**Kick-off: modular flow control valve, size 6**

Our customers build valve stacks for machine tools and presses. Their feed cylinders change speed whenever load, supply pressure or oil temperature changes. They need a pressure-compensated flow control valve that fits in the stack below the directional valve and meters the P line. A, B and T only pass through.

**Interfaces.** ISO 4401-03 pattern on both faces, 40 mm apart, clamped by the stack's four M5 bolts. Ring seals on the face toward the subplate; the other face takes the next valve and its locating pin. Stations stand 55 mm apart. Anything outside the stack must stay within this valve's own 40 mm slice.

**Targets**
- Working pressure 16 MPa; no outside leak at 24 MPa.
- Flow adjustable from shut to at least 35 L/min; at most 0.5 L/min when shut.
- Set flow within ±5% for pressure differences from 2 to 16 MPa.
- Mineral oil, 15 to 320 mm²/s, -15 to 70 °C, filtered to 25 µm.
- Set by hand at full pressure with 2 Nm or less, in 4 to 8 turns; clockwise gives less flow. Readable to a tenth of a turn, and lockable. Nobody may be able to wind the adjuster out under pressure.
- Overall length 215 mm at most, mass 1.6 kg at most.

**Volume and cost.** 3,000 a year, at a works cost of about €70.

**Means.** We have our own machining, grinding, assembly and test benches. Outside, we can call on the usual foundries, forges, moulders, sheet-metal shops, heat treaters, platers and painters, and on spring, seal and fastener suppliers.

The designer's answer:

Positions are in mm: y runs along the valve toward the adjuster, and z = 0 is the plain face.

## What the brief comes down to

**1. Three loads set the sizes.** These are 24 MPa on every closure, 35 L/min (583 cm³/s) through the P line, and full pressure on the adjuster while a hand turns it. The ±5% means that the drop across the metering opening must stay constant, so a compensator has to work in series with the throttle.

## Fitting two valves into one slice

**2. The throttle runs inside the compensator spool.** End to end, the 28.5 mm spool would make the valve about 221 mm long, over the 215 limit. Side by side, the two would need a second bore, closure and set of passages, which the cost aim rules out. Nested on one axis, the valve is 193 mm long.

**3. The spring chamber and adjuster sit in a slim screwed-in housing.** Extending the 47 x 40 block over the housing's 56 mm hexagon would add about 0.7 kg of iron in place of 0.2 kg of steel. That gives some 1.9 kg against the 1.6 allowed.

**4. The axis lies at z = 18.** The dial, 32.5 in diameter, then reaches from z = 1.75 to 34.25, inside the slice.

## Getting P out of line and back

**5. Passages are straight drillings in a sand-cast GJL-300 body.** Cored passages would need cores and their cleaning at only 3,000 a year. P is drilled blind from both faces, with 3.9 mm left between the drill points. A 6.5 mm gallery leads inlet oil to the main bore, and a drilling slanted at 14° brings metered oil back. A and B bend round the gallery, each by a 6 mm drilling at 32° and a 6.5 mm one at 10°. Walls between drillings at different pressures are at least 3 mm.

**6. The gallery is closed by an M8x1 plug.** The thread is small so that 3.1 mm remains to the neighbouring bolt hole.

## Holding the drop constant

**7. A hardened sleeve carries both control edges.** Running the spool directly in the iron would mean finishing sharp edges deep in a blind bore, in line with a second, smaller bore. In a separate 100Cr6 sleeve, the 15 and 8 mm bores are ground in one holding. An O-ring at the bore's shoulder presses the sleeve against the housing's nose and takes up length tolerances.

**8. The spool balances about 0.55 MPa.** Pressure ahead of the throttle acts on the ring between 15 and 8 mm, 126 mm². The two springs give 37 + 33 = 70 N with spool and throttle open, and 70 / 126 is about 0.55 MPa. Four 3.5 mm holes close after 3.5 mm of travel; the flange stops at 4.5 mm.

**9. Two V notches meter.** The dial moves the throttle 6 mm. The first 0.8 mm is overlap, which limits leakage when shut. The remaining 5.2 mm exposes 2 x 15 = 30 mm². At 0.55 MPa and a flow coefficient of 0.65 this passes about 42 L/min. The V shape gives fine control at low flow, and its short edges depend little on viscosity.

**10. The spool is damped, the throttle is not.** Outlet pressure enters the spring chamber through a 1 mm jet in the throttle. The hollow rod carries the same pressure, undamped, behind a floating bush on the rod's tail. Throttle and tail both run in 8 mm bores, so the pressures on them nearly cancel. With one end unpressurised, 50 mm² x 16 MPa = 0.8 kN would act on the throttle, far beyond the return spring's 54 N.

**11. The rod is aluminium 7075.** Over 40 K its 30.8 mm grows about 0.014 mm more than steel would (11 x 10⁻⁶ per K). It pushes the throttle slightly shut as the oil thins.

## Turning it by hand at 16 MPa

**12. An M8x1 screw gives 6 mm in six turns.** Thrust is 78.5 mm² x 16 MPa + 54 N = 1.31 kN. At a mean thread radius of 3.7 mm and friction of 0.15, this takes about 1.0 Nm, plus seal friction. A coarser thread would save turns but add torque.

**13. The screw goes in from inside.** Its 9.85 mm head cannot pass the M8 thread, so it cannot be wound out. The return spring keeps the rod against it, without backlash.

**14. The dial reads and locks.** The neck shows turns and the dial tenths. An off-centre M5 screw in the dial bears on the neck's end and jams the adjusting thread.

## Closing the pressure in

**15. The housing is C45 with M22x1.5.** Proof pressure on the 23.2 mm seal recess gives 423 mm² x 24 MPa = 10.1 kN. The thread relief, 19.6 outside and 16.5 inside, has 88 mm², so pressure adds 115 MPa there at most. Tightening to 60 Nm clamps with about 13.6 kN, or 155 MPa in the relief, and keeps the shoulder seated.

## Making 3,000 a year

- **Body:** sand cast with a lengthwise upright parting, 3° draft and 2.5 mm stock; milled, drilled, ground on both faces, painted.
- **Housing:** sawn from 27 mm hexagon bar, turned, reamed, engraved, blackened. The bar supplies the spanner flats.
- **Sleeve and spool:** 100Cr6, turned, cross-drilled, hardened, ground; they need wheel run-outs.
- **Throttle:** 16MnCr5, turned, notched, case-hardened short of its thread, ground.
- **Rod:** turned, drilled.
- **Adjusting screw:** 42CrMo4, turned, cross-drilled, slotted, blackened.
- **Collar and bush:** turned from free-cutting steel and parted off.
- **Plug:** C45, turned, socket broached, painted.
- **Dial:** zinc die casting, which forms ribs and pockets in one shot; bores and the lock screw's thread are cut afterwards.
- **Nameplate:** laser-cut aluminium.
- **Bought to drawing:** two coil springs with closed, ground ends, wound to opposite hands because they nest.
- **Bought from stock:** nine O-rings, PTFE backup ring, 3.5 x 28 spring pin, M5x16 lock screw, two drive studs.

## Putting it together

1. Screw the plug and its ring into the body.
2. Lay the sleeve's O-ring in the bore; slide in the sleeve with its shoulder ring, then the spool.
3. Put the collar on the rod, screw on the throttle with thread locker, slip the return spring over it, and slide the group into the spool.
4. Add the compensator spring and the bush.
5. Fit the adjusting screw's rings, grease its thread, and draw it through the housing from inside with a screwdriver.
6. Screw the housing and its ring into the body.
7. Fit dial, pin and lock screw.
8. Test, then rivet on the nameplate and fit the port rings.

## Check against the brief

| Target | Verdict |
|---|---|
| ISO 4401-03, 40 mm, M5 bolts, pin | Met: P and T 20.8 apart, A and B 17.5, bolt rows 40.5, as in the standard; faces 40 apart, 5.5 mm bolt holes, 4 mm pin hole |
| 55 mm stations | Met: 48.7 over the rivet heads |
| Outboard parts within the slice | Met: the body keeps to z = 0 to 40, the dial to 1.75 to 34.25 |
| 16 MPa, tight at 24 MPa | To be tested |
| Shut to 35 L/min | To be tested; about 42 worked out |
| 0.5 L/min when shut | To be tested; estimate up to 0.3 |
| ±5% from 2 to 16 MPa | Still open at 2 MPa, see below; otherwise to be tested, estimate ±4.3% |
| Oil range and 25 µm filter | To be tested |
| 2 Nm by hand | To be tested; 1.0 plus seal friction |
| 4 to 8 turns, clockwise closes | Met: six |
| Reads to a tenth, locks | Scales met; holding to be tested |
| Cannot be wound out | Met, by the screw's head |
| 215 mm | Met: 193 fully open |
| 1.6 kg | Met: about 1.4 |
| €70 | Not costed; served by the coreless casting, bar-turned parts and die-cast dial |

**Trade-offs and open points**
- Sliding fits leak a little, so this is no shut-off valve.
- The small passages cost pressure: an estimated 1.45 MPa at full flow, or 0.85 kW of heat. With the notches' 0.55 MPa that makes 2.0, all of the smallest pressure difference. So ±5% at that end is still open: the loss must be worked out passage by passage, and the tightest ones widened, before release.
- Radial clearance is about 10 µm, finer than the filter, so dirty oil can make the spool stick. I can't accept that yet for oil filtered to 25 µm: if the spool sticks on it in the test, the fit must change or the customer be asked for a finer filter.
- The lock screw must be backed out as far as the dial is to go in, and its thread in zinc takes 2 Nm at most.
- The plug is a special, as its thread is small for its head.

design.py (build123d, millimetres) builds the pieces and their assembly, and ends with product, the parts list, where each made piece names the folder of its shop programs. Its other words: bodies: what moves as one, the first standing still; joins: how the copies of a body hold; joints: a tree, each at 0 in the pose drawn; after: joints that move first; holds_by: the pair that keeps a setting, or hand, or load; flexible: thin and springy; stops: copies that meet at the end of a range; followers: pushed along until they touch; springs: their two ends; order: each copy with the way it comes from, and how far; show: about six seconds of the product at work; comes_out: pulls right out; part_of: the larger machine; yearly: how many are made in a year; spec: the ratings, loads, sizes and flows of such a product.

FILE: design.py
"""Size 6 sandwich valve: pressure-compensated flow control in the P line, 160 bar, 35 L/min."""
from math import cos, radians, sin, tan

from build123d import *


# Both mounting faces: ISO 4401-03 (NG6). The origin lies midway between P and T, on the plain face.
HEIGHT = 40
BOLTS, BOLT_D = [(15.5, 21.5), (-15.5, 21.5), (-16.25, -19), (16.25, -19)], 5.5
PORTS = PORT_P, PORT_A, PORT_T, PORT_B = (10.4, 0), (0, 8.8), (-10.4, 0), (0, -8.7)
PORT_D, MOUTH_DEPTH = 7.2, 3
SEAT_D, SEAT_DEPTH = 12.4, 1.4
LOCATOR, LOCATOR_D, LOCATOR_DEPTH = (16.25, -11.5), 4, 5  # in the plain face, for the next valve's pin

# Body casting, parted on x = 0
WIDTH, END_Y, STEP_Y = 47, -32, 35
SNOUT_W, SNOUT_TOP, SNOUT_Y = 42.5, 35, 63.5
BOSS_D, BOSS_Y = 33, 64.5
AXIS_Z = 18
SAND_DRAFT, CAST_STOCK, LONG_EDGE_R, EDGE_R = 3, 2.5, 5, 2
TAB_LEFT, TAB_RIGHT, TAB_Y, TAB_R, TAB_ROOT_R = -2.5, 15, 44.5, 5, 1.5
TRIM_AT, TRIM_R, TRIM_ANGLE, TRIM_L, TRIM_Z = Vector(-0.7, 39.5), 2, 15, 14, 35.5  # the tab's slant is milled
TRIM_WAY = Vector(1, 0).rotate(Axis.Z, TRIM_ANGLE)
TRIM_START, TRIM_BEND = TRIM_AT - (TRIM_R, 0), TRIM_AT + TRIM_WAY.rotate(Axis.Z, 90) * TRIM_R
TRIM_END = TRIM_BEND + TRIM_WAY * TRIM_L
MARK_W, MARK_X, MARK_DEPTH = 7.5, -20, 12  # notch on the T side
RECESS_W, RECESS_DEPTH = 18, 3.8
PLUG_X, PLUG_Y, PLUG_Z = 6.4, END_Y + RECESS_DEPTH, 31.3

# Passages and main bore, with 3 of wall or more between different pressures
INLET_DEPTH, OUTLET_DEPTH = 11.5, 22
GALLERY_D, GALLERY_Y = 6.5, 37.5  # inlet gallery, in line with the plug
SLANT, SLANT_END, SLANT_L = 14, Vector(9.2, 0, AXIS_Z), 27  # outlet drilling, from the outlet chamber to P
SLANT_WAY = Vector(0, -1, 0).rotate(Axis.Z, SLANT)
SHORT_D, SHORT_LEAN, LONG_D, LONG_LEAN, KNEE_PAST = 6, 32, 6.5, 10, 1.3  # A and B bend round both, drilled from each face
SHORT_WAY, LONG_WAY = Vector(0, 0, -1).rotate(Axis.Y, SHORT_LEAN), Vector(0, 0, 1).rotate(Axis.Y, -LONG_LEAN)
SHORT_L, LONG_L = [(HEIGHT - SEAT_DEPTH) * sin(radians(lean)) / sin(radians(SHORT_LEAN + LONG_LEAN)) + KNEE_PAST
                   for lean in (LONG_LEAN, SHORT_LEAN)]
BORE_D, SHOULDER_Y, OUTLET_D, OUTLET_Y = 20, 24, 14, 16  # the bore holds inlet oil right down to its shoulder
RING_D, RING_Y, RING_W = 25, 33, 7  # inlet groove round the sleeve
LOBE_D, LOBE_X, LOBE_Z = 18, 2.4, 23  # opens that groove into the gallery
BORE_SEAL_Y, BORE_SEAL_D, BORE_SEAL_W = 42.3, 23.1, 2.7  # O-ring groove between inlet and spring chamber

# Threaded ports: ISO 261 M22x1.5 and M8x1, short as hydraulic port threads are, each with an O-ring recess
MAIN_M, MAIN_PITCH, MAIN_TAP, MAIN_DRILL, MAIN_SEAL_D, MAIN_SEAL_L = 22, 1.5, 14, 16.5, 23.2, 2.8
PLUG_M, PLUG_PITCH, PLUG_TAP, PLUG_DRILL, PLUG_SEAL_D, PLUG_SEAL_L = 8, 1, 14.5, 16.5, 11, 2.2
MAIN_LEAD_D, PLUG_LEAD_D = 24, 11.7  # straight recesses with a lead-in, where ISO 6149-1 has a taper

# Plug: z = 0 under its head. The thread is a size smaller than stock plugs with this head have, to clear the bolt hole
PLUG_HEAD_D, PLUG_HEAD_H, PLUG_KEY = 14.5, 4, 5
PLUG_L, PLUG_NECK_D, PLUG_NECK_L, PLUG_RELIEF_D, PLUG_RELIEF_W = 13, 8.5, 2, 6.6, 2
SOCKET_AF, SOCKET_DEPTH, PILOT_D, PILOT_DEPTH = PLUG_KEY + 0.05, 3.2, 5.1, 4

# Strokes and plays
LEAD, TURNS, TURNS_OPEN = 1, 6, 5.5
STROKE, LIFT = LEAD * TURNS, LEAD * TURNS_OPEN
SPOOL_STROKE, OVERLAP = 4.5, 0.8
LAP_PLAY, SLIP_PLAY, FREE_PLAY = 0.02, 0.05, 0.15
EDGE = 0.3

# Housing: z = 0 at its shoulder
HEX_AF, HEX_L, HEX_CHAMFER, HEX_TURN = 27, 56, 20, 47.5
HEX_FACE_D, HEX_CLEAR_D = 26.5, 32
HEX_BEVEL = (HEX_CLEAR_D - HEX_FACE_D) / 2 * tan(radians(HEX_CHAMFER))
NECK_D, NECK_TOP = 22.5, 72
SCALES, SCALE_Z, SCALE_TURN, SCALE_DEPTH = 6, 59, -17.5, 0.12
NOSE_L, NOSE_TIP_D, RELIEF_D, RELIEF_W = 12, 20, 19.6, 3
FLANGE_D, FLANGE_T, FLANGE_ROOM_D = 17.5, 2.5, 18
FLANGE_ROOM_Z = FLANGE_T + SPOOL_STROKE - NOSE_L
CHAMBER_D, CHAMBER_Z = 16.5, 36
GLAND_D, GLAND_Z, LEAD_IN_D = 10, 62, 11.2
LEAD_IN_L = (LEAD_IN_D - GLAND_D) / 2 / tan(radians(30))
REAM_STOCK, REAM_SHORT = 0.2, 0.6
SCREW_M = 8  # ISO 261 M8x1

# Guide sleeve: z = 0 on the bore's shoulder, where an O-ring seals it and presses it against the housing's nose
SLEEVE_D, SLEEVE_L, SLEEVE_FLOOR = BORE_D - SLIP_PLAY, BOSS_Y - NOSE_L - SHOULDER_Y, 4
SPOOL_BORE, THROTTLE_BORE = 15, 8
SPOUT_D, SPOUT_Z, SEAL_FACE_Z = OUTLET_D - FREE_PLAY, -1.5, 1.85
UNDERCUT, UNDERCUT_W, ROOT_R = 0.6, 2, 0.8  # run-out for the grinding wheel
RUN_OUT = [(SPOOL_BORE, SLEEVE_FLOOR + 1.5 * UNDERCUT_W), (SPOOL_BORE + UNDERCUT, SLEEVE_FLOOR + UNDERCUT_W),
           (SPOOL_BORE + UNDERCUT, SLEEVE_FLOOR)]
FEED_D, FEED_Z, FEED_W, FEED_HOLE_D, FEED_HOLES = 17, 12.5, 4, 3.5, 6
WAIST_D, TIP_D, RAMP = 19.2, 18.9, 20  # the waist carries the holes past the O-ring in the bore
WAIST_RAMP, TIP_RAMP = [(SLEEVE_D - d) / 2 / tan(radians(RAMP)) for d in (WAIST_D, TIP_D)]

# Compensator spool: z = 0 at its front
SPOOL_D, LAND_L, SPIGOT_D, SPOOL_L, FLANGE_FLATS = SPOOL_BORE - LAP_PLAY, 23.5, 11.6, 28.5, 15.2
HOLLOW_D, HOLLOW_L = 12.5, 12.5
METER_D, METER_Z, METER_HOLES = 3.5, 9.75, 4
BALANCE_Z, BALANCE_W, BALANCE_D = (13.5, 16, 18.5), 1.1, 14.2

# Throttle: z = 0 at its rim; hollow, and of one diameter in sleeve, spool and rod bush, so that pressure can't move it
THROTTLE_D, THROTTLE_L, RIM_L = THROTTLE_BORE - LAP_PLAY, 56, 0.8
NOTCH_DEPTH, NOTCH_ANGLE, NOTCH_W = 7.5, 60, 5
NOTCH_SIDE = NOTCH_DEPTH - NOTCH_W / 2 / tan(radians(NOTCH_ANGLE / 2))
CUP_BORE, CUP_DEPTH, JET_D, JET_Z = 4.8, 45.5, 1, 44
GROOVE_ZS, GROOVE_W, GROOVE_D = range(19, 41, 3), 0.6, 7.4
STUD_M, STUD_PITCH, STUD_L, STUD_TAP, STUD_NECK_D, STUD_NECK_W = 5, 0.8, 7.8, 9, 3.9, 2

# Adjusting screw: z = 0 at the face that pushes the rod
HEAD_D, HEAD_L, HEAD_CHAMFER, HEAD_STOP_D = GLAND_D - FREE_PLAY, 14, 0.7, 9.4
SEAL_Z, SEAL_W, SEAL_ROOT_D, BACKUP_T = 4, 3.9, 7, 1.25  # JIS B 2401 P7 groove with one backup ring
SCREW_NECK_D, SCREW_NECK_W = 6.5, 2
THREAD_TOP = HEAD_L + NECK_TOP - GLAND_Z + STROKE
HUB_BORE, SHANK_L, CENTRE_D = 6.7, 12, 2
SHANK_D, SCREW_L = HUB_BORE - SLIP_PLAY, THREAD_TOP + SHANK_L
SLOT_W, SLOT_DEPTH = 1.2, 2
PIN_D, PIN_L, PIN_UP = 3.5, 28, 6

# Dial: z = 0 at its lip
DIAL_D, DIAL_L, DIAL_FLATS, DIAL_CHAMFER, DIAL_TURN = 32.5, 31, 30.2, 1, 30
LIP_D, LIP_L, BAND_Z, RIB_Z, DIE_DRAFT, CORE_DRAFT = 26, 2, 7, 11, 1, 1.5
RIBS, FLUTE_DEPTH, FLUTE_ROOT, FLUTE_W = 40, 0.8, 0.5, 1.7
TICKS, TICK_SIZE = 10, 0.4
PANEL_D, PANEL_DEPTH, SYMBOL_H = 27.5, 0.5, 0.3
LIP_BORE, LIP_BORE_L = 24, 1.5
SKIRT_BORE, SKIRT_CORE_D = NECK_D + FREE_PLAY, 22.1  # the skirt runs on the neck and takes the lock screw's tilt
HUB_Z, HUB_D, HUB_DEPTH, POCKET_D = NECK_TOP - SCALE_Z, 11, 14, 21.5
WEB_W, LOCK_BOSS_W, CORE_DEPTH, CORE_R = 7, 10, 14, 1
HUB_CORE_D, LOCK_CORE_D, CORE_PIN_L = 6.1, 3.9, 13.5
LOCK_M, LOCK_PITCH, LOCK_L, LOCK_KEY, LOCK_R = 5, 0.8, 16, 2.5, 7.5

# Places along the bore
SPOOL_Y = SHOULDER_Y + SLEEVE_L - LAND_L
THROTTLE_Y = SHOULDER_Y + SLEEVE_FLOOR - OVERLAP - NOTCH_DEPTH + LIFT
ROD_Y = THROTTLE_Y + THROTTLE_L
SCREW_Y = BOSS_Y + GLAND_Z - HEAD_L - STROKE + LIFT
DIAL_Y = BOSS_Y + SCALE_Z + LIFT

# Throttle rod (z = 0 at its shoulder), collar, and the floating bush that closes the spring chamber round the rod's tail
ROD_D, ROD_L, ROD_TIP, ROD_BORE, ROD_BORE_L = 6.5, SCREW_Y - ROD_Y, 1, 3, 24
TAIL_D, TAIL_L, VENT_D, VENT_Z = THROTTLE_BORE - 2 * SLIP_PLAY, 15.5, 2, ROD_L - 3.5
COLLAR_D, COLLAR_T, COLLAR_BORE, COLLAR_HUB_D, COLLAR_HUB_L = 10.6, 2, 6.6, 8.3, 2.5
BUSH_D, BUSH_T, BUSH_HUB_L = 16, 1.5, 1.5
COLLAR_Y, BUSH_Y = SCREW_Y - TAIL_L - COLLAR_T, BOSS_Y + CHAMBER_Z - BUSH_T

# Springs: together 70 N on the open spool's 126 mm2, 5.5 bar across the notches; their rate offsets the jets' pull
# They are nested, so wound to opposite hands; each is drawn as a plain tube
BIAS_Y, RETURN_Y = SPOOL_Y + LAND_L + FLANGE_T, SPOOL_Y + SPOOL_L
BIAS_SPRING = dict(wire=1.8, outer=15.6, active_coils=5.5, hand="right", free_length=49, fitted_length=BUSH_Y - BIAS_Y)
RETURN_SPRING = dict(wire=1.2, outer=11, active_coils=11, hand="left", free_length=53.5, fitted_length=COLLAR_Y - RETURN_Y)

PLATE_L, PLATE_H, PLATE_T, PLATE_R, PLATE_HOLE, PLATE_Z = 58, 20, 0.5, 2, 2.5, 14.5
RIVET_YS, RIVET_D, RIVET_L, RIVET_HOLE, RIVET_DEPTH = (-26, 26), 2.1, 4, 2, 4.2  # the studs' ridges are drawn as a plain oversize
RIVET_HEAD_D, RIVET_HEAD_H = 3.5, 1.2

# O-rings, 90 Shore A: bore, cord
PORT_RING, MAIN_RING, PLUG_RING, SCREW_RING = (8.8, 1.9), (19.3, 2.2), (8.1, 1.6), (6.8, 1.9)
SLEEVE_RING, SHOULDER_RING = (19.5, 2), (13.8, 2.4)


def slope(length, angle):
    return length * tan(radians(angle))


def half_section(*corners):
    """Half the section of a round piece, from (diameter, z) corners."""
    Polygon(*[(d / 2, z) for d, z in dict.fromkeys(corners)], align=None)


def corner(section, d, z):
    return section.vertices().sort_by_distance((d / 2, z))[0]


def drill(at, along, d, depth, point=180):
    """Cuts a hole that ends in the drill's point."""
    with BuildPart(mode=Mode.PRIVATE) as hole:
        with BuildSketch(Plane.XZ):
            half_section((0, 0), (d, 0), (d, depth), (0, depth + slope(d / 2, 90 - point / 2)))
        revolve(axis=Axis.Z)
    add(Plane(at, z_dir=along) * hole.part, mode=Mode.SUBTRACT)


def radial_ways(count):
    return [Vector(1, 0, 0).rotate(Axis.Z, k * 360 / count) for k in range(count)]


def drafted_outline(width, low, high, low_r, high_r):
    """An outline that narrows to both sides of the casting's parting."""
    half, drop = width / 2, slope(width / 2, SAND_DRAFT)
    with BuildSketch(mode=Mode.PRIVATE) as outline:
        Polygon((0, low), (half, low + drop), (half, high - drop), (0, high), align=None)
        for end, radius in ((0, low_r), (-1, high_r)):
            fillet(outline.vertices().group_by(Axis.X)[-1].sort_by(Axis.Y)[end], radius)
        mirror(about=Plane.YZ)
    add(outline.sketch)


def make_casting():
    """The body as cast, with stock on both faces and both ends."""
    with BuildPart() as casting:
        with BuildSketch(Plane.XZ.offset(-STEP_Y)):
            drafted_outline(WIDTH, -CAST_STOCK, HEIGHT + CAST_STOCK, LONG_EDGE_R, LONG_EDGE_R)
        extrude(amount=STEP_Y - END_Y + CAST_STOCK)
        with BuildSketch():
            drafted_outline(WIDTH, END_Y - CAST_STOCK, STEP_Y, 2 * EDGE_R, EDGE_R)
        extrude(amount=2 * HEIGHT, both=True, mode=Mode.INTERSECT)
        # Snout and boss round the main bore
        with BuildPart() as snout:
            with BuildSketch(Plane.YZ), Locations((SNOUT_Y, SNOUT_TOP)):
                RectangleRounded(SNOUT_Y, SNOUT_TOP + CAST_STOCK + EDGE, 2 * EDGE_R, align=Align.MAX)
            extrude(amount=SNOUT_W / 2, taper=SAND_DRAFT)
            fillet(snout.faces().sort_by(Axis.X)[-1].edges(), EDGE_R)
            mirror(about=Plane.YZ)
        with BuildSketch(Plane.XY.offset(AXIS_Z)):
            tip = BOSS_Y + CAST_STOCK
            half_section((0, STEP_Y), (BOSS_D, STEP_Y), (BOSS_D, tip - slope(BOSS_D / 2, SAND_DRAFT)), (0, tip))
        revolve(axis=Axis((0, 0, AXIS_Z), (0, 1, 0)))
        # Tab over the gallery's end
        with BuildPart() as tab:
            with BuildSketch(Plane.YZ) as root, Locations((TAB_Y, HEIGHT + CAST_STOCK)):
                Rectangle(TAB_Y / 2, HEIGHT / 2, align=Align.MAX)
            for reach in (TAB_LEFT, TAB_RIGHT):
                extrude(root.sketch, amount=reach, taper=SAND_DRAFT)
            for side, radius in ((0, EDGE_R), (-1, TAB_R)):
                fillet(tab.faces().sort_by(Axis.X)[side].edges().sort_by(Axis.Y)[-1], radius)
        uprights = casting.edges().filter_by(Axis.Z)
        fillet([uprights.sort_by_distance((x, STEP_Y, HEIGHT))[0] for x in (TAB_LEFT, TAB_RIGHT)], TAB_ROOT_R)
        # Notch on the T side
        with BuildSketch(Plane.YZ.offset(-WIDTH / 2)), Locations((0, HEIGHT)):
            RectangleRounded(MARK_W, 2 * MARK_DEPTH, EDGE_R)
        extrude(amount=WIDTH / 2 + MARK_X, taper=SAND_DRAFT, mode=Mode.SUBTRACT)
    return casting.part


def make_body():
    up, down, inward, forward = (0, 0, 1), (0, 0, -1), (0, -1, 0), (0, 1, 0)
    with BuildPart() as body:
        add(make_casting())
        with Locations((0, END_Y, 0)):
            Box(2 * WIDTH, BOSS_Y - END_Y, HEIGHT, align=(Align.CENTER, Align.MIN, Align.MIN), mode=Mode.INTERSECT)
        with BuildSketch(Plane.XY.offset(TRIM_Z)):
            with BuildLine():
                RadiusArc(TRIM_START, TRIM_BEND, TRIM_R)
                Polyline(TRIM_BEND, TRIM_END, (TRIM_START.X, TRIM_END.Y), TRIM_START)
            make_face()
        extrude(amount=HEIGHT, dir=up, mode=Mode.SUBTRACT)
        # Bolt holes, O-ring seats and ports
        with Locations([(x, y, HEIGHT) for x, y in BOLTS]):
            Hole(BOLT_D / 2)
        with Locations([(x, y, HEIGHT) for x, y in PORTS]):
            Hole(SEAT_D / 2, SEAT_DEPTH)
        for port in (PORT_A, PORT_B):
            drill((*port, HEIGHT), down, PORT_D, MOUTH_DEPTH, 140)
            drill(Vector(*port, HEIGHT - SEAT_DEPTH) + SHORT_WAY * SHORT_L, -SHORT_WAY, SHORT_D, HEIGHT)
            drill(Vector(*port, 0) + LONG_WAY * LONG_L, -LONG_WAY, LONG_D, HEIGHT)
        drill((*LOCATOR, 0), up, LOCATOR_D, LOCATOR_DEPTH, 140)
        drill((*PORT_T, 0), up, PORT_D, HEIGHT)
        drill((*PORT_P, HEIGHT), down, PORT_D, INLET_DEPTH, 140)
        drill((*PORT_P, 0), up, PORT_D, OUTLET_DEPTH, 140)
        # Plug recess, plug port and inlet gallery
        with BuildSketch(Plane.XZ.offset(-PLUG_Y)), Locations((PLUG_X, PLUG_Z + RECESS_W / 2)):
            SlotCenterToCenter(RECESS_W, RECESS_W, rotation=90)
        extrude(amount=RECESS_DEPTH, mode=Mode.SUBTRACT)
        plug = (PLUG_X, PLUG_Y, PLUG_Z)
        drill(plug, forward, PLUG_LEAD_D, 0, 60)
        drill(plug, forward, PLUG_SEAL_D, PLUG_SEAL_L)
        drill(plug, forward, PLUG_M, PLUG_TAP)
        drill(plug, forward, PLUG_M - PLUG_PITCH, PLUG_DRILL, 140)
        drill(plug, forward, GALLERY_D, GALLERY_Y - PLUG_Y, 140)
        # Main bore, its grooves and the outlet drilling
        drill((0, BOSS_Y, AXIS_Z), inward, MAIN_LEAD_D, 0, 60)
        for d, depth in ((MAIN_SEAL_D, MAIN_SEAL_L), (MAIN_M, MAIN_TAP), (MAIN_M - MAIN_PITCH, MAIN_DRILL),
                         (BORE_D, BOSS_Y - SHOULDER_Y), (OUTLET_D, BOSS_Y - OUTLET_Y)):
            drill((0, BOSS_Y, AXIS_Z), inward, d, depth)
        drill((0, RING_Y, AXIS_Z), forward, RING_D, RING_W)
        drill((LOBE_X, RING_Y, LOBE_Z), forward, LOBE_D, RING_W)
        drill((0, BORE_SEAL_Y, AXIS_Z), forward, BORE_SEAL_D, BORE_SEAL_W)
        drill(SLANT_END - SLANT_WAY * SLANT_L, SLANT_WAY, GALLERY_D, SLANT_L, 140)
        for y in RIVET_YS:
            drill((WIDTH / 2, y, PLATE_Z), (-1, 0, 0), RIVET_HOLE, RIVET_DEPTH, 118)
    return body.part


def make_housing():
    lead, rough = (MAIN_M - NOSE_TIP_D) / 2, GLAND_D - REAM_STOCK
    with BuildPart() as housing:
        with BuildSketch(Plane.XZ):
            half_section(
                (NOSE_TIP_D, -NOSE_L), (MAIN_M, lead - NOSE_L), (MAIN_M, -RELIEF_W), (RELIEF_D, -RELIEF_W), (RELIEF_D, 0),
                (HEX_FACE_D, 0), (HEX_CLEAR_D, HEX_BEVEL), (HEX_CLEAR_D, HEX_L - HEX_BEVEL), (HEX_FACE_D, HEX_L),
                (NECK_D, HEX_L), (NECK_D, NECK_TOP - EDGE), (NECK_D - 2 * EDGE, NECK_TOP),
                (SCREW_M, NECK_TOP), (SCREW_M, GLAND_Z), (rough, GLAND_Z), (rough, GLAND_Z - REAM_SHORT),
                (GLAND_D, GLAND_Z - REAM_SHORT), (GLAND_D, CHAMBER_Z + LEAD_IN_L), (LEAD_IN_D, CHAMBER_Z),
                (CHAMBER_D, CHAMBER_Z), (CHAMBER_D, FLANGE_ROOM_Z), (FLANGE_ROOM_D, FLANGE_ROOM_Z), (FLANGE_ROOM_D, -NOSE_L))
        revolve(axis=Axis.Z)
        with BuildSketch():
            RegularPolygon(HEX_AF / 2, 6, major_radius=False)
        extrude(amount=NECK_TOP, both=True, mode=Mode.INTERSECT)
        # Scales round the neck: a tick for each turn, and the index line
        for n in range(SCALES):
            with BuildSketch(Plane.YZ.rotated((0, 0, SCALE_TURN + n * 360 / SCALES))):
                with Locations([(-NECK_D / 2 - SCALE_DEPTH, SCALE_Z + k * LEAD) for k in range(TURNS + 1)]):
                    RegularPolygon(2 * SCALE_DEPTH, 4)
            extrude(amount=NECK_D / 2, both=True, mode=Mode.SUBTRACT)
        with BuildSketch(Plane.XY.offset(SCALE_Z)), PolarLocations(NECK_D / 2 + SCALE_DEPTH, SCALES, SCALE_TURN - 90):
            RegularPolygon(2 * SCALE_DEPTH, 4)
        extrude(amount=STROKE, mode=Mode.SUBTRACT)
    return housing.part


def make_sleeve():
    with BuildPart() as sleeve:
        with BuildSketch(Plane.XZ) as section:
            half_section(
                (THROTTLE_BORE, SPOUT_Z), (SPOUT_D - 2 * EDGE, SPOUT_Z), (SPOUT_D, SPOUT_Z + EDGE), (SPOUT_D, SEAL_FACE_Z),
                (TIP_D, SEAL_FACE_Z), (SLEEVE_D, SEAL_FACE_Z + TIP_RAMP), (SLEEVE_D, FEED_Z - WAIST_RAMP), (WAIST_D, FEED_Z),
                (WAIST_D, FEED_Z + FEED_W), (SLEEVE_D, FEED_Z + FEED_W + WAIST_RAMP),
                (SLEEVE_D, SLEEVE_L - EDGE), (SLEEVE_D - 2 * EDGE, SLEEVE_L), (SPOOL_BORE, SLEEVE_L),
                (SPOOL_BORE, FEED_Z + FEED_W), (FEED_D, FEED_Z + FEED_W), (FEED_D, FEED_Z), (SPOOL_BORE, FEED_Z),
                *RUN_OUT, (THROTTLE_BORE, SLEEVE_FLOOR))
            fillet([corner(section, *RUN_OUT[-1]), corner(section, SPOUT_D, SEAL_FACE_Z)], ROOT_R)
        revolve(axis=Axis.Z)
        for way in radial_ways(FEED_HOLES):
            drill((0, 0, FEED_Z + FEED_W / 2), way, FEED_HOLE_D, SLEEVE_D)
    return sleeve.part


def make_spool():
    with BuildPart() as spool:
        with BuildSketch(Plane.XZ) as section:
            half_section(
                (HOLLOW_D, 0), (SPOOL_D - 2 * EDGE, 0), (SPOOL_D, EDGE), (SPOOL_D, LAND_L - UNDERCUT_W),
                (SPOOL_BORE - UNDERCUT, LAND_L - UNDERCUT_W), (SPOOL_BORE - UNDERCUT, LAND_L),
                (FLANGE_D, LAND_L), (FLANGE_D, LAND_L + FLANGE_T), (SPIGOT_D, LAND_L + FLANGE_T),
                (SPIGOT_D, SPOOL_L - EDGE), (SPIGOT_D - 2 * EDGE, SPOOL_L),
                (THROTTLE_BORE + 2 * EDGE, SPOOL_L), (THROTTLE_BORE, SPOOL_L - EDGE), (THROTTLE_BORE, HOLLOW_L), (HOLLOW_D, HOLLOW_L))
            fillet(corner(section, HOLLOW_D, HOLLOW_L), ROOT_R)
            with Locations([(BALANCE_D / 2, z) for z in BALANCE_Z]):
                Rectangle(SPOOL_D, BALANCE_W, align=Align.MIN, mode=Mode.SUBTRACT)
        revolve(axis=Axis.Z)
        for way in radial_ways(METER_HOLES):
            drill((0, 0, METER_Z), way, METER_D, SPOOL_D)
        # Two flats let oil past the flange when it lies on either stop
        with Locations((0, 0, SPOOL_L / 2)):
            Box(2 * FLANGE_D, FLANGE_FLATS, 2 * SPOOL_L, mode=Mode.INTERSECT)
    return spool.part


def make_throttle():
    half, core = NOTCH_W / 2, STUD_M - STUD_PITCH
    with BuildPart() as throttle:
        with BuildSketch(Plane.XZ):
            half_section(
                (THROTTLE_D - 2 * EDGE, 0), (THROTTLE_D, RIM_L),
                (THROTTLE_D, THROTTLE_L - EDGE), (THROTTLE_D - 2 * EDGE, THROTTLE_L), (STUD_M, THROTTLE_L),
                (STUD_M, THROTTLE_L - STUD_TAP), (core, THROTTLE_L - STUD_TAP), (core, 0))
            # Balancing grooves, where it runs in the spool
            with Locations([(GROOVE_D / 2, z) for z in GROOVE_ZS]):
                Rectangle(THROTTLE_D, GROOVE_W, align=Align.MIN, mode=Mode.SUBTRACT)
        revolve(axis=Axis.Z)
        drill((0, 0, 0), (0, 0, 1), CUP_BORE, CUP_DEPTH, 140)
        # Two V notches with parallel mouths: 30 mm2 when fully open
        with BuildSketch(Plane.YZ):
            Polygon((-half, 0), (half, 0), (half, NOTCH_SIDE), (0, NOTCH_DEPTH), (-half, NOTCH_SIDE), align=None)
        extrude(amount=THROTTLE_D, both=True, mode=Mode.SUBTRACT)
        # Outlet pressure reaches the spring chamber only through this jet, which damps the spool
        drill((0, 0, JET_Z), (1, 0, 0), JET_D, THROTTLE_D)
    return throttle.part


def make_rod():
    lead = (STUD_M - STUD_NECK_D) / 2
    with BuildPart() as rod:
        with BuildSketch(Plane.XZ):
            half_section(
                (VENT_D, -STUD_L), (STUD_NECK_D, -STUD_L), (STUD_M, lead - STUD_L), (STUD_M, -STUD_NECK_W),
                (STUD_NECK_D, -STUD_NECK_W), (STUD_NECK_D, 0), (ROD_D, 0), (ROD_D, ROD_L - TAIL_L), (TAIL_D, ROD_L - TAIL_L),
                (TAIL_D, ROD_L - ROD_TIP), (TAIL_D - 2 * ROD_TIP, ROD_L), (VENT_D, ROD_L))
        revolve(axis=Axis.Z)
        # Bore and cross hole lead undamped outlet pressure behind the bush; the hole also takes a tommy bar
        drill((0, 0, ROD_L), (0, 0, -1), ROD_BORE, ROD_BORE_L, 140)
        drill((TAIL_D, 0, VENT_Z), (-1, 0, 0), VENT_D, 2 * TAIL_D)
    return rod.part


def make_collar():
    with BuildPart() as collar:
        with BuildSketch(Plane.XZ):
            half_section((COLLAR_BORE, -COLLAR_HUB_L), (COLLAR_HUB_D, -COLLAR_HUB_L), (COLLAR_HUB_D, 0),
                         (COLLAR_D, 0), (COLLAR_D, COLLAR_T), (COLLAR_BORE, COLLAR_T))
        revolve(axis=Axis.Z)
    return collar.part


def make_bush():
    with BuildPart() as bush:
        with BuildSketch(Plane.XZ):
            half_section((THROTTLE_BORE, -BUSH_HUB_L), (SPIGOT_D, -BUSH_HUB_L), (SPIGOT_D, 0), (BUSH_D, 0),
                         (BUSH_D, BUSH_T - EDGE), (BUSH_D - 2 * EDGE, BUSH_T), (THROTTLE_BORE, BUSH_T))
        revolve(axis=Axis.Z)
    return bush.part


def make_adjusting_screw():
    lead = (SCREW_M - SHANK_D) / 2
    with BuildPart() as screw:
        with BuildSketch(Plane.XZ):
            half_section(
                (0, 0), (HEAD_D - 2 * HEAD_CHAMFER, 0), (HEAD_D, 2 * HEAD_CHAMFER),
                (HEAD_D, HEAD_L - 2 * HEAD_CHAMFER), (HEAD_STOP_D, HEAD_L),
                (SCREW_NECK_D, HEAD_L), (SCREW_NECK_D, HEAD_L + SCREW_NECK_W), (SCREW_M, HEAD_L + SCREW_NECK_W),
                (SCREW_M, THREAD_TOP - lead), (SHANK_D, THREAD_TOP),
                (SHANK_D, SCREW_L - EDGE), (SHANK_D - 2 * EDGE, SCREW_L),
                (CENTRE_D, SCREW_L), (0, SCREW_L - slope(CENTRE_D / 2, 60)))
            with Locations((SEAL_ROOT_D / 2, SEAL_Z)):
                Rectangle(HEAD_D, SEAL_W, align=Align.MIN, mode=Mode.SUBTRACT)
        revolve(axis=Axis.Z)
        drill((SHANK_D, 0, THREAD_TOP + PIN_UP), (-1, 0, 0), PIN_D, 2 * SHANK_D)
        # Screwdriver slot, by which it is drawn through the housing's thread
        with Locations((0, 0, SCREW_L)):
            Box(SLOT_W, SCREW_M, 2 * SLOT_DEPTH, mode=Mode.SUBTRACT)
    return screw.part


def make_dial_casting():
    radius, grip, panel = DIAL_D / 2, DIAL_L - RIB_Z, DIAL_L - PANEL_DEPTH
    top_d = DIAL_D - 2 * slope(DIAL_L - DIAL_CHAMFER - BAND_Z, DIE_DRAFT)
    floor_d = SKIRT_CORE_D - 2 * slope(HUB_Z - LIP_BORE_L, DIE_DRAFT)
    leaning = Vector(0, 0, 1).rotate(Axis.Y, -DIE_DRAFT)
    with BuildPart() as dial:
        with BuildSketch(Plane.XZ):
            half_section(
                (SKIRT_CORE_D, LIP_BORE_L), (LIP_BORE - EDGE, LIP_BORE_L), (LIP_BORE, 0),
                (LIP_D, 0), (LIP_D + 2 * slope(LIP_L, DIE_DRAFT), LIP_L), (DIAL_D, BAND_Z),
                (top_d, DIAL_L - DIAL_CHAMFER), (top_d - 2 * DIAL_CHAMFER, DIAL_L),
                (PANEL_D, DIAL_L), (PANEL_D - PANEL_DEPTH, panel), (0, panel), (0, HUB_Z), (floor_d, HUB_Z))
        revolve(axis=Axis.Z)
        # Flutes between the ribs, and the two flats
        flute = [(radius - FLUTE_DEPTH, FLUTE_ROOT / 2), (radius, FLUTE_W / 2)]
        flat = [(DIAL_FLATS / 2, radius), (DIAL_D, radius)]
        for side, count in ((flute, RIBS), (flat, 2)):
            with BuildSketch(Plane.XY.offset(RIB_Z)):
                Polygon(*[(x, -y) for x, y in side], *side[::-1], align=None)
            cutter = extrude(amount=grip + 1, dir=leaning, mode=Mode.PRIVATE)
            with PolarLocations(0, count):
                add(cutter, mode=Mode.SUBTRACT)
        # A tick on the lip for each tenth of a turn
        with BuildSketch(), PolarLocations(LIP_D / 2, TICKS, -90):
            RegularPolygon(TICK_SIZE, 4)
        extrude(amount=LIP_L, taper=DIE_DRAFT, mode=Mode.SUBTRACT)
        # Raised flow wedge, and the arrow over the lock screw
        with BuildSketch(Plane.XY.offset(panel)):
            with BuildLine():
                RadiusArc((-7, 9), (9, 7), 11.5)
                RadiusArc((9, 7), (-4, 6), -9)
                Line((-4, 6), (-7, 9))
            make_face()
            with BuildLine(mode=Mode.PRIVATE) as shaft:
                CenterArc((0, -LOCK_R), 4.2, 60, 70)
            SlotArc(shaft.wire(), 0.7)
            with Locations((2.5, 3.4 - LOCK_R)):
                RegularPolygon(1.3, 3, rotation=-35)
        extrude(amount=SYMBOL_H, dir=(0, 0, 1))
        # Pockets round the hub, the pin's web and the lock screw's boss
        with BuildPart(mode=Mode.SUBTRACT) as pockets:
            with BuildSketch(Plane.XZ), Locations(((POCKET_D + HUB_D) / 4, HUB_Z)):
                Trapezoid((POCKET_D - HUB_D) / 2, CORE_DEPTH, 90 - CORE_DRAFT, align=(Align.CENTER, Align.MIN))
            revolve(axis=Axis.Z)
            with BuildSketch(Plane.XY.offset(HUB_Z + CORE_DEPTH)):
                Rectangle(DIAL_D, WEB_W)
                Rectangle(LOCK_BOSS_W, DIAL_D, align=(Align.CENTER, Align.MAX))
            extrude(amount=-CORE_DEPTH, taper=CORE_DRAFT, mode=Mode.SUBTRACT)
            fillet([e for e in pockets.edges() if e.center().Z > HUB_Z + CORE_R], CORE_R)
        with BuildSketch(Plane.XY.offset(HUB_Z)):
            Circle(HUB_CORE_D / 2)
            with Locations((0, -LOCK_R)):
                Circle(LOCK_CORE_D / 2)
        extrude(amount=CORE_PIN_L, taper=CORE_DRAFT, mode=Mode.SUBTRACT)
        fillet(dial.edges(Select.LAST).group_by(Axis.Z)[-1], CORE_R)
    return dial.part


def make_dial():
    with BuildPart() as dial:
        add(make_dial_casting())
        drill((0, 0, 0), (0, 0, 1), SKIRT_BORE, HUB_Z)
        drill((0, 0, HUB_Z), (0, 0, 1), HUB_BORE - REAM_STOCK, HUB_DEPTH)
        drill((0, 0, HUB_Z), (0, 0, 1), HUB_BORE, HUB_DEPTH - REAM_SHORT)
        drill((0, -LOCK_R, HUB_Z), (0, 0, 1), LOCK_M, DIAL_L)
        drill((DIAL_D / 2, 0, HUB_Z + PIN_UP), (-1, 0, 0), PIN_D, DIAL_D)
    return dial.part


def make_plug():
    relief, lead, bevel = -PLUG_NECK_L - PLUG_RELIEF_W, (PLUG_M - PLUG_RELIEF_D) / 2, 2 * EDGE
    with BuildPart() as plug:
        with BuildSketch(Plane.XZ):
            half_section(
                (0, -PLUG_L), (PLUG_RELIEF_D, -PLUG_L), (PLUG_M, lead - PLUG_L), (PLUG_M, relief), (PLUG_RELIEF_D, relief),
                (PLUG_RELIEF_D, -PLUG_NECK_L), (PLUG_NECK_D, -PLUG_NECK_L), (PLUG_NECK_D, 0), (PLUG_HEAD_D, 0),
                (PLUG_HEAD_D, PLUG_HEAD_H - bevel), (PLUG_HEAD_D - 2 * bevel, PLUG_HEAD_H), (0, PLUG_HEAD_H))
        revolve(axis=Axis.Z)
        drill((0, 0, PLUG_HEAD_H), (0, 0, -1), PILOT_D, PILOT_DEPTH, 140)
        with BuildSketch(Plane.XY.offset(PLUG_HEAD_H)):
            RegularPolygon(SOCKET_AF / 2, 6, major_radius=False)
        extrude(amount=-SOCKET_DEPTH, mode=Mode.SUBTRACT)
    return plug.part


def make_tube(outer, bore, length, slit=0):
    with BuildPart() as tube:
        with BuildSketch():
            Circle(outer / 2)
            Circle(bore / 2, mode=Mode.SUBTRACT)
            if slit:
                Rectangle(outer, slit, align=(Align.MIN, Align.CENTER), mode=Mode.SUBTRACT)
        extrude(amount=length)
    return tube.part


def make_spring(coil):
    """The room that the fitted coil takes."""
    return make_tube(coil["outer"], coil["outer"] - 2 * coil["wire"], coil["fitted_length"])


def make_compensator_spring():
    return make_spring(BIAS_SPRING)


def make_return_spring():
    return make_spring(RETURN_SPRING)


def make_nameplate():
    with BuildPart() as plate:
        with BuildSketch():
            RectangleRounded(PLATE_L, PLATE_H, PLATE_R)
            with Locations([(y, 0) for y in RIVET_YS]):
                Circle(PLATE_HOLE / 2, mode=Mode.SUBTRACT)
        extrude(amount=PLATE_T)
    return plate.part


def make_o_ring(bore, cord):
    with BuildPart() as ring:
        Torus((bore + cord) / 2, cord / 2)
    return ring.part


def make_lock_screw():
    with BuildPart() as screw:
        Cylinder(LOCK_M / 2, LOCK_L, align=(Align.CENTER, Align.CENTER, Align.MAX))
        chamfer(screw.edges().sort_by(Axis.Z)[0], 2 * EDGE)
        with BuildSketch():
            RegularPolygon(LOCK_KEY / 2, 6, major_radius=False)
        extrude(amount=-LOCK_KEY, mode=Mode.SUBTRACT)
    return screw.part


def make_spring_pin():
    return make_tube(PIN_D, 0.6 * PIN_D, PIN_L, slit=EDGE)


def make_backup_ring():
    return make_tube(GLAND_D, SEAL_ROOT_D, BACKUP_T, slit=SLIP_PLAY)


def make_rivet():
    with BuildPart() as rivet:
        Cylinder(RIVET_HEAD_D / 2, RIVET_HEAD_H, align=(Align.CENTER, Align.CENTER, Align.MIN))
        fillet(rivet.edges().sort_by(Axis.Z)[-1], RIVET_HOLE / 2)
        Cylinder(RIVET_D / 2, RIVET_L, align=(Align.CENTER, Align.CENTER, Align.MAX))
    return rivet.part


def on_axis(y, turn=0):
    """A place on the main bore, with the piece's z toward the dial."""
    return Location((0, y, AXIS_Z), (-90, 0, turn))


PLUG_AT = Location((PLUG_X, PLUG_Y, PLUG_Z), (90, 0, 30))
DIAL_AT = on_axis(DIAL_Y, DIAL_TURN)
PIN_AT = DIAL_AT * Location((PIN_L / 2, 0, HUB_Z + PIN_UP), (0, -90, 0))
LOCK_AT = on_axis(BOSS_Y + NECK_TOP + LOCK_L, DIAL_TURN) * Location((0, -LOCK_R, 0))

if __name__ == "__main__":
    port_ring, rivet = make_o_ring(*PORT_RING), make_rivet()
    assembly = Compound(children=[
        Location() * make_body(),  # Body-1
        on_axis(BOSS_Y, HEX_TURN) * make_housing(),  # Housing-1
        on_axis(SHOULDER_Y) * make_sleeve(),  # Guide sleeve-1
        on_axis(BORE_SEAL_Y + BORE_SEAL_W / 2) * make_o_ring(*SLEEVE_RING),  # Sleeve O-ring-1
        on_axis(SHOULDER_Y + SEAL_FACE_Z / 2) * make_o_ring(*SHOULDER_RING),  # Shoulder O-ring-1
        on_axis(SPOOL_Y) * make_spool(),  # Compensator spool-1
        on_axis(THROTTLE_Y) * make_throttle(),  # Throttle-1
        on_axis(ROD_Y) * make_rod(),  # Throttle rod-1
        on_axis(COLLAR_Y) * make_collar(),  # Collar-1
        on_axis(BUSH_Y) * make_bush(),  # Rod bush-1
        on_axis(BIAS_Y) * make_compensator_spring(),  # Compensator spring-1
        on_axis(RETURN_Y) * make_return_spring(),  # Return spring-1
        on_axis(SCREW_Y, DIAL_TURN) * make_adjusting_screw(),  # Adjusting screw-1
        on_axis(SCREW_Y + SEAL_Z + SEAL_W - BACKUP_T - SCREW_RING[1] / 2) * make_o_ring(*SCREW_RING),  # Adjuster O-ring-1
        on_axis(SCREW_Y + SEAL_Z + SEAL_W - BACKUP_T) * make_backup_ring(),  # Backup ring-1
        DIAL_AT * make_dial(),  # Dial-1
        PIN_AT * make_spring_pin(),  # Dial pin-1
        LOCK_AT * make_lock_screw(),  # Lock screw-1
        on_axis(BOSS_Y - MAIN_SEAL_L / 2) * make_o_ring(*MAIN_RING),  # Housing O-ring-1
        PLUG_AT * make_plug(),  # Plug-1
        PLUG_AT * Location((0, 0, -PLUG_SEAL_L / 2)) * make_o_ring(*PLUG_RING),  # Plug O-ring-1
        *[Location((x, y, HEIGHT - SEAT_DEPTH + PORT_RING[1] / 2)) * port_ring for x, y in PORTS],  # Port O-ring
        Location((WIDTH / 2, 0, PLATE_Z), (90, 90, 0)) * make_nameplate(),  # Nameplate-1
        *[Location((WIDTH / 2 + PLATE_T, y, PLATE_Z), (0, 90, 0)) * rivet for y in RIVET_YS],  # Drive rivet
    ])


def thread(male, d, pitch, start, end):
    return {"male": male, "d": d, "pitch": pitch, "from": start, "to": end}


SHUT, OPEN = -360 * TURNS_OPEN, 360 * (TURNS - TURNS_OPEN)
UNLOCKED = 360 * (LIFT // LOCK_PITCH + 1)
THRUST = 1310  # on the adjusting screw: 160 bar on its seal, and the return spring
OUT, IN = [0, 1, 0], [0, -1, 0]
PORT_RINGS = [f"Port O-ring-{n + 1}" for n in range(len(PORTS))]
NITRILE = {"material": "rubber NBR", "finish": "black rubber"}

product = {
    "name": "Modular flow control valve",
    "yearly": 3000,
    "part_of": "hydraulic valve stack",
    "pieces": {
        # Both ground faces are masked and stay bright; the body has one outer finish
        "Body": {"folder": "body", "material": "cast iron GJL-300", "finish": "#0584dc paint", "inside": "cast iron", "threads": [
            thread(False, MAIN_M, MAIN_PITCH, [0, BOSS_Y - MAIN_SEAL_L, AXIS_Z], [0, BOSS_Y - MAIN_TAP, AXIS_Z]),
            thread(False, PLUG_M, PLUG_PITCH, [PLUG_X, PLUG_Y + PLUG_SEAL_L, PLUG_Z], [PLUG_X, PLUG_Y + PLUG_TAP, PLUG_Z])]},
        "Housing": {"folder": "housing", "material": "steel C45", "finish": "blackened steel", "threads": [
            thread(True, MAIN_M, MAIN_PITCH, [0, 0, -NOSE_L], [0, 0, -RELIEF_W]),
            thread(False, SCREW_M, LEAD, [0, 0, GLAND_Z], [0, 0, NECK_TOP])]},
        "Guide sleeve": {"folder": "sleeve", "material": "bearing steel 100Cr6", "finish": "steel"},
        "Compensator spool": {"folder": "spool", "material": "bearing steel 100Cr6", "finish": "steel"},
        "Throttle": {"folder": "throttle", "material": "case-hardening steel 16MnCr5", "finish": "steel", "threads": [
            thread(False, STUD_M, STUD_PITCH, [0, 0, THROTTLE_L - STUD_TAP], [0, 0, THROTTLE_L])]},
        "Throttle rod": {"folder": "rod", "material": "aluminium 7075-T6", "finish": "aluminium", "threads": [
            thread(True, STUD_M, STUD_PITCH, [0, 0, -STUD_L], [0, 0, -STUD_NECK_W])]},
        "Collar": {"folder": "collar", "material": "free-cutting steel 11SMnPb30", "finish": "steel"},
        "Rod bush": {"folder": "bush", "material": "free-cutting steel 11SMnPb30", "finish": "steel"},
        "Compensator spring": {"folder": "compensator_spring", "material": "spring steel", "finish": "steel"},
        "Return spring": {"folder": "return_spring", "material": "spring steel", "finish": "steel"},
        "Adjusting screw": {"folder": "adjusting_screw", "material": "alloy steel 42CrMo4", "finish": "blackened steel", "threads": [
            thread(True, SCREW_M, LEAD, [0, 0, HEAD_L + SCREW_NECK_W], [0, 0, THREAD_TOP])]},
        "Dial": {"folder": "dial", "material": "zinc", "finish": "#26282b paint"},
        "Nameplate": {"folder": "nameplate", "material": "aluminium 5052-H32", "finish": "aluminium"},
        "Plug": {"folder": "plug", "material": "steel C45", "finish": "#0584dc paint", "threads": [
            thread(True, PLUG_M, PLUG_PITCH, [0, 0, -PLUG_NECK_L - PLUG_RELIEF_W], [0, 0, -PLUG_L])]},
        "Lock screw": {"bought": f"ISO4026 M{LOCK_M}x{LOCK_L}", "finish": "blackened steel"},
        "Dial pin": {"bought": f"slotted spring pin ISO 8752 {PIN_D}x{PIN_L}", "material": "spring steel", "finish": "blackened steel", "grams": 1},
        "Drive rivet": {"bought": "grooved drive stud ISO 8746 2x4", "material": "steel", "finish": "zinc steel", "grams": 0.2},
        "Backup ring": {"bought": "bias-cut PTFE backup ring P7, 7x10x1.25", "material": "PTFE", "finish": "white plastic", "grams": 0.1, "flexible": True},
        "Port O-ring": {"bought": "ORING %gx%g" % PORT_RING, **NITRILE},
        "Housing O-ring": {"bought": "ORING %gx%g" % MAIN_RING, **NITRILE},
        "Sleeve O-ring": {"bought": "ORING %gx%g" % SLEEVE_RING, **NITRILE},
        "Shoulder O-ring": {"bought": "ORING %gx%g" % SHOULDER_RING, **NITRILE},
        "Plug O-ring": {"bought": "ORING %gx%g" % PLUG_RING, **NITRILE},
        "Adjuster O-ring": {"bought": "ORING %gx%g" % SCREW_RING, **NITRILE},
    },
    "bodies": {
        "frame": ["Body-1"],
        "dial": ["Dial-1", "Dial pin-1", "Adjusting screw-1", "Adjuster O-ring-1", "Backup ring-1"],
        "lock": ["Lock screw-1"],
        "throttle": ["Throttle-1", "Throttle rod-1", "Collar-1"],
        "spool": ["Compensator spool-1"],
    },
    "joins": [
        ["Dial pin-1", "Dial-1", "press"], ["Dial pin-1", "Adjusting screw-1", "press"],
        ["Drive rivet-1", "Body-1", "press"], ["Drive rivet-2", "Body-1", "press"],
        ["Throttle rod-1", "Throttle-1", "glue"],  # thread locker
        *[[ring, "Body-1", "press"] for ring in PORT_RINGS],  # they cling in their seats until the stack clamps them
    ],
    "joints": [
        # The lock screw takes 2 Nm at most, and need only be backed out as far as the dial is to go in
        {"name": "dial", "type": "screw", "on": "frame", "moves": "dial", "at": [0, BOSS_Y + GLAND_Z, AXIS_Z], "axis": OUT,
         "pitch": LEAD, "range": [SHUT, OPEN], "after": {"lock": UNLOCKED}, "holds_by": ["Lock screw-1", "Housing-1"]},
        {"name": "lock", "type": "screw", "on": "dial", "moves": "lock", "at": list(LOCK_AT.position), "axis": OUT,
         "pitch": LOCK_PITCH, "range": [0, 360 * (LIFT + DIAL_L - HUB_Z) / LOCK_PITCH], "comes_out": True},
        # The throttle's spring keeps it on the adjusting screw, so its range is the dial's
        {"name": "throttle", "type": "slide", "on": "frame", "moves": "throttle", "at": [0, SHOULDER_Y + SLEEVE_FLOOR, AXIS_Z],
         "axis": OUT, "range": [-LIFT, STROKE - LIFT]},
        # The spool stands where oil pressure and springs balance
        {"name": "spool", "type": "slide", "on": "frame", "moves": "spool", "at": [0, SPOOL_Y + HOLLOW_L, AXIS_Z],
         "axis": OUT, "range": [0, SPOOL_STROKE], "holds_by": "load"},
    ],
    "stops": [
        {"joint": "dial", "at": SHUT, "between": ["Dial-1", "Housing-1"]},
        {"joint": "dial", "at": OPEN, "between": ["Adjusting screw-1", "Housing-1"]},
        {"joint": "lock", "at": 0, "between": ["Lock screw-1", "Housing-1"]},
        {"joint": "spool", "at": 0, "between": ["Compensator spool-1", "Guide sleeve-1"]},
        {"joint": "spool", "at": SPOOL_STROKE, "between": ["Compensator spool-1", "Housing-1"]},
    ],
    "followers": [{"joint": "throttle", "between": ["Throttle rod-1", "Adjusting screw-1"], "toward": 1}],
    "springs": [
        {"copy": "Compensator spring-1", "from": ["spool", [0, BIAS_Y, AXIS_Z]], "to": ["frame", [0, BUSH_Y, AXIS_Z]]},
        {"copy": "Return spring-1", "from": ["spool", [0, RETURN_Y, AXIS_Z]], "to": ["throttle", [0, COLLAR_Y, AXIS_Z]]},
    ],
    "order": [
        {"put": ["Body-1"]},
        {"group": "plug", "steps": [{"put": ["Plug-1"]}, {"put": ["Plug O-ring-1"], "from": OUT, "travel": 12}]},
        {"put": ["@plug"], "from": IN, "travel": 15},
        {"put": ["Sleeve O-ring-1"], "from": OUT, "travel": 25},
        {"group": "sleeve", "steps": [{"put": ["Guide sleeve-1"]}, {"put": ["Shoulder O-ring-1"], "from": IN, "travel": 5}]},
        {"put": ["@sleeve"], "from": OUT, "travel": 45},
        {"put": ["Compensator spool-1"], "from": OUT, "travel": 40},
        {"group": "stem", "steps": [
            {"put": ["Throttle rod-1"]},
            {"put": ["Collar-1"], "from": IN, "travel": 30},
            {"put": ["Throttle-1"], "from": IN, "travel": 10},
            {"put": ["Return spring-1"], "from": IN, "travel": 75}]},
        {"put": ["@stem"], "from": OUT, "travel": 45},
        {"put": ["Compensator spring-1"], "from": OUT, "travel": 60},
        {"put": ["Rod bush-1"], "from": OUT, "travel": 20},
        {"group": "adjuster", "steps": [  # thread and relief are packed with lithium MoS2 grease
            {"put": ["Adjusting screw-1"]},
            {"put": ["Backup ring-1"], "from": IN, "travel": 10},
            {"put": ["Adjuster O-ring-1"], "from": IN, "travel": 10}]},
        {"group": "head", "steps": [
            {"put": ["Housing-1"]},
            {"put": ["@adjuster"], "from": IN, "travel": 110},
            {"put": ["Housing O-ring-1"], "from": IN, "travel": 15}]},
        {"put": ["@head"], "from": OUT, "travel": 65},
        {"put": ["Dial-1"], "from": OUT, "travel": 30},
        {"put": ["Dial pin-1"], "from": list(PIN_AT.z_axis.direction), "travel": 32},
        {"put": ["Lock screw-1"], "from": OUT, "travel": 25},
        {"put": ["Nameplate-1"], "from": [1, 0, 0], "travel": 5},
        {"put": ["Drive rivet-1", "Drive rivet-2"], "from": [1, 0, 0], "travel": 8},
        {"put": PORT_RINGS, "from": [0, 0, 1], "travel": 5},
    ],
    "show": [
        {"move": {"lock": UNLOCKED}, "seconds": 1},
        {"move": {"dial": SHUT, "spool": SPOOL_STROKE}, "seconds": 2},
        {"move": {"dial": 0, "spool": 0}, "seconds": 2},
        {"move": {"lock": 0}, "seconds": 1},
    ],
    "spec": {
        "size": [DIAL_Y + DIAL_L - END_Y, WIDTH + PLATE_T + RIVET_HEAD_H, HEIGHT],
        "grams": 1410,
        # The O-ring face is a valve's face and sits on the subplate; the plain face is the subplate of the next valve
        "mates": [["Body-1", "NG6 valve", [0, 0, HEIGHT], [0, 0, 1]], ["Body-1", "NG6 subplate", [0, 0, 0], [0, 0, -1]]],
        "work": [{"drive": "dial", "by": "hand", "out": "throttle", "travel": STROKE, "newtons": THRUST}],
        "loads": [{"in": "Body-1", "bar": 160}, {"in": "Housing-1", "bar": 160}, {"joint": "dial", "newton_metres": 4},
                  {"on": "Adjusting screw-1", "newtons": THRUST, "way": OUT, "at": [0, SCREW_Y, AXIS_Z]}],
        "flows": [
            {"of": "mineral oil", "bar": 160, "in": [*PORT_P, HEIGHT - 3], "out": [*PORT_P, 3],
             "open": {"dial": OPEN}, "shut": {"lock": UNLOCKED, "dial": SHUT}},  # shut, the ground fits still pass a trickle
            *[{"of": "mineral oil", "bar": 160, "in": [*port, HEIGHT - 3], "out": [*port, 3], "bore": 5.5} for port in (PORT_A, PORT_B, PORT_T)],
        ],
    },
}
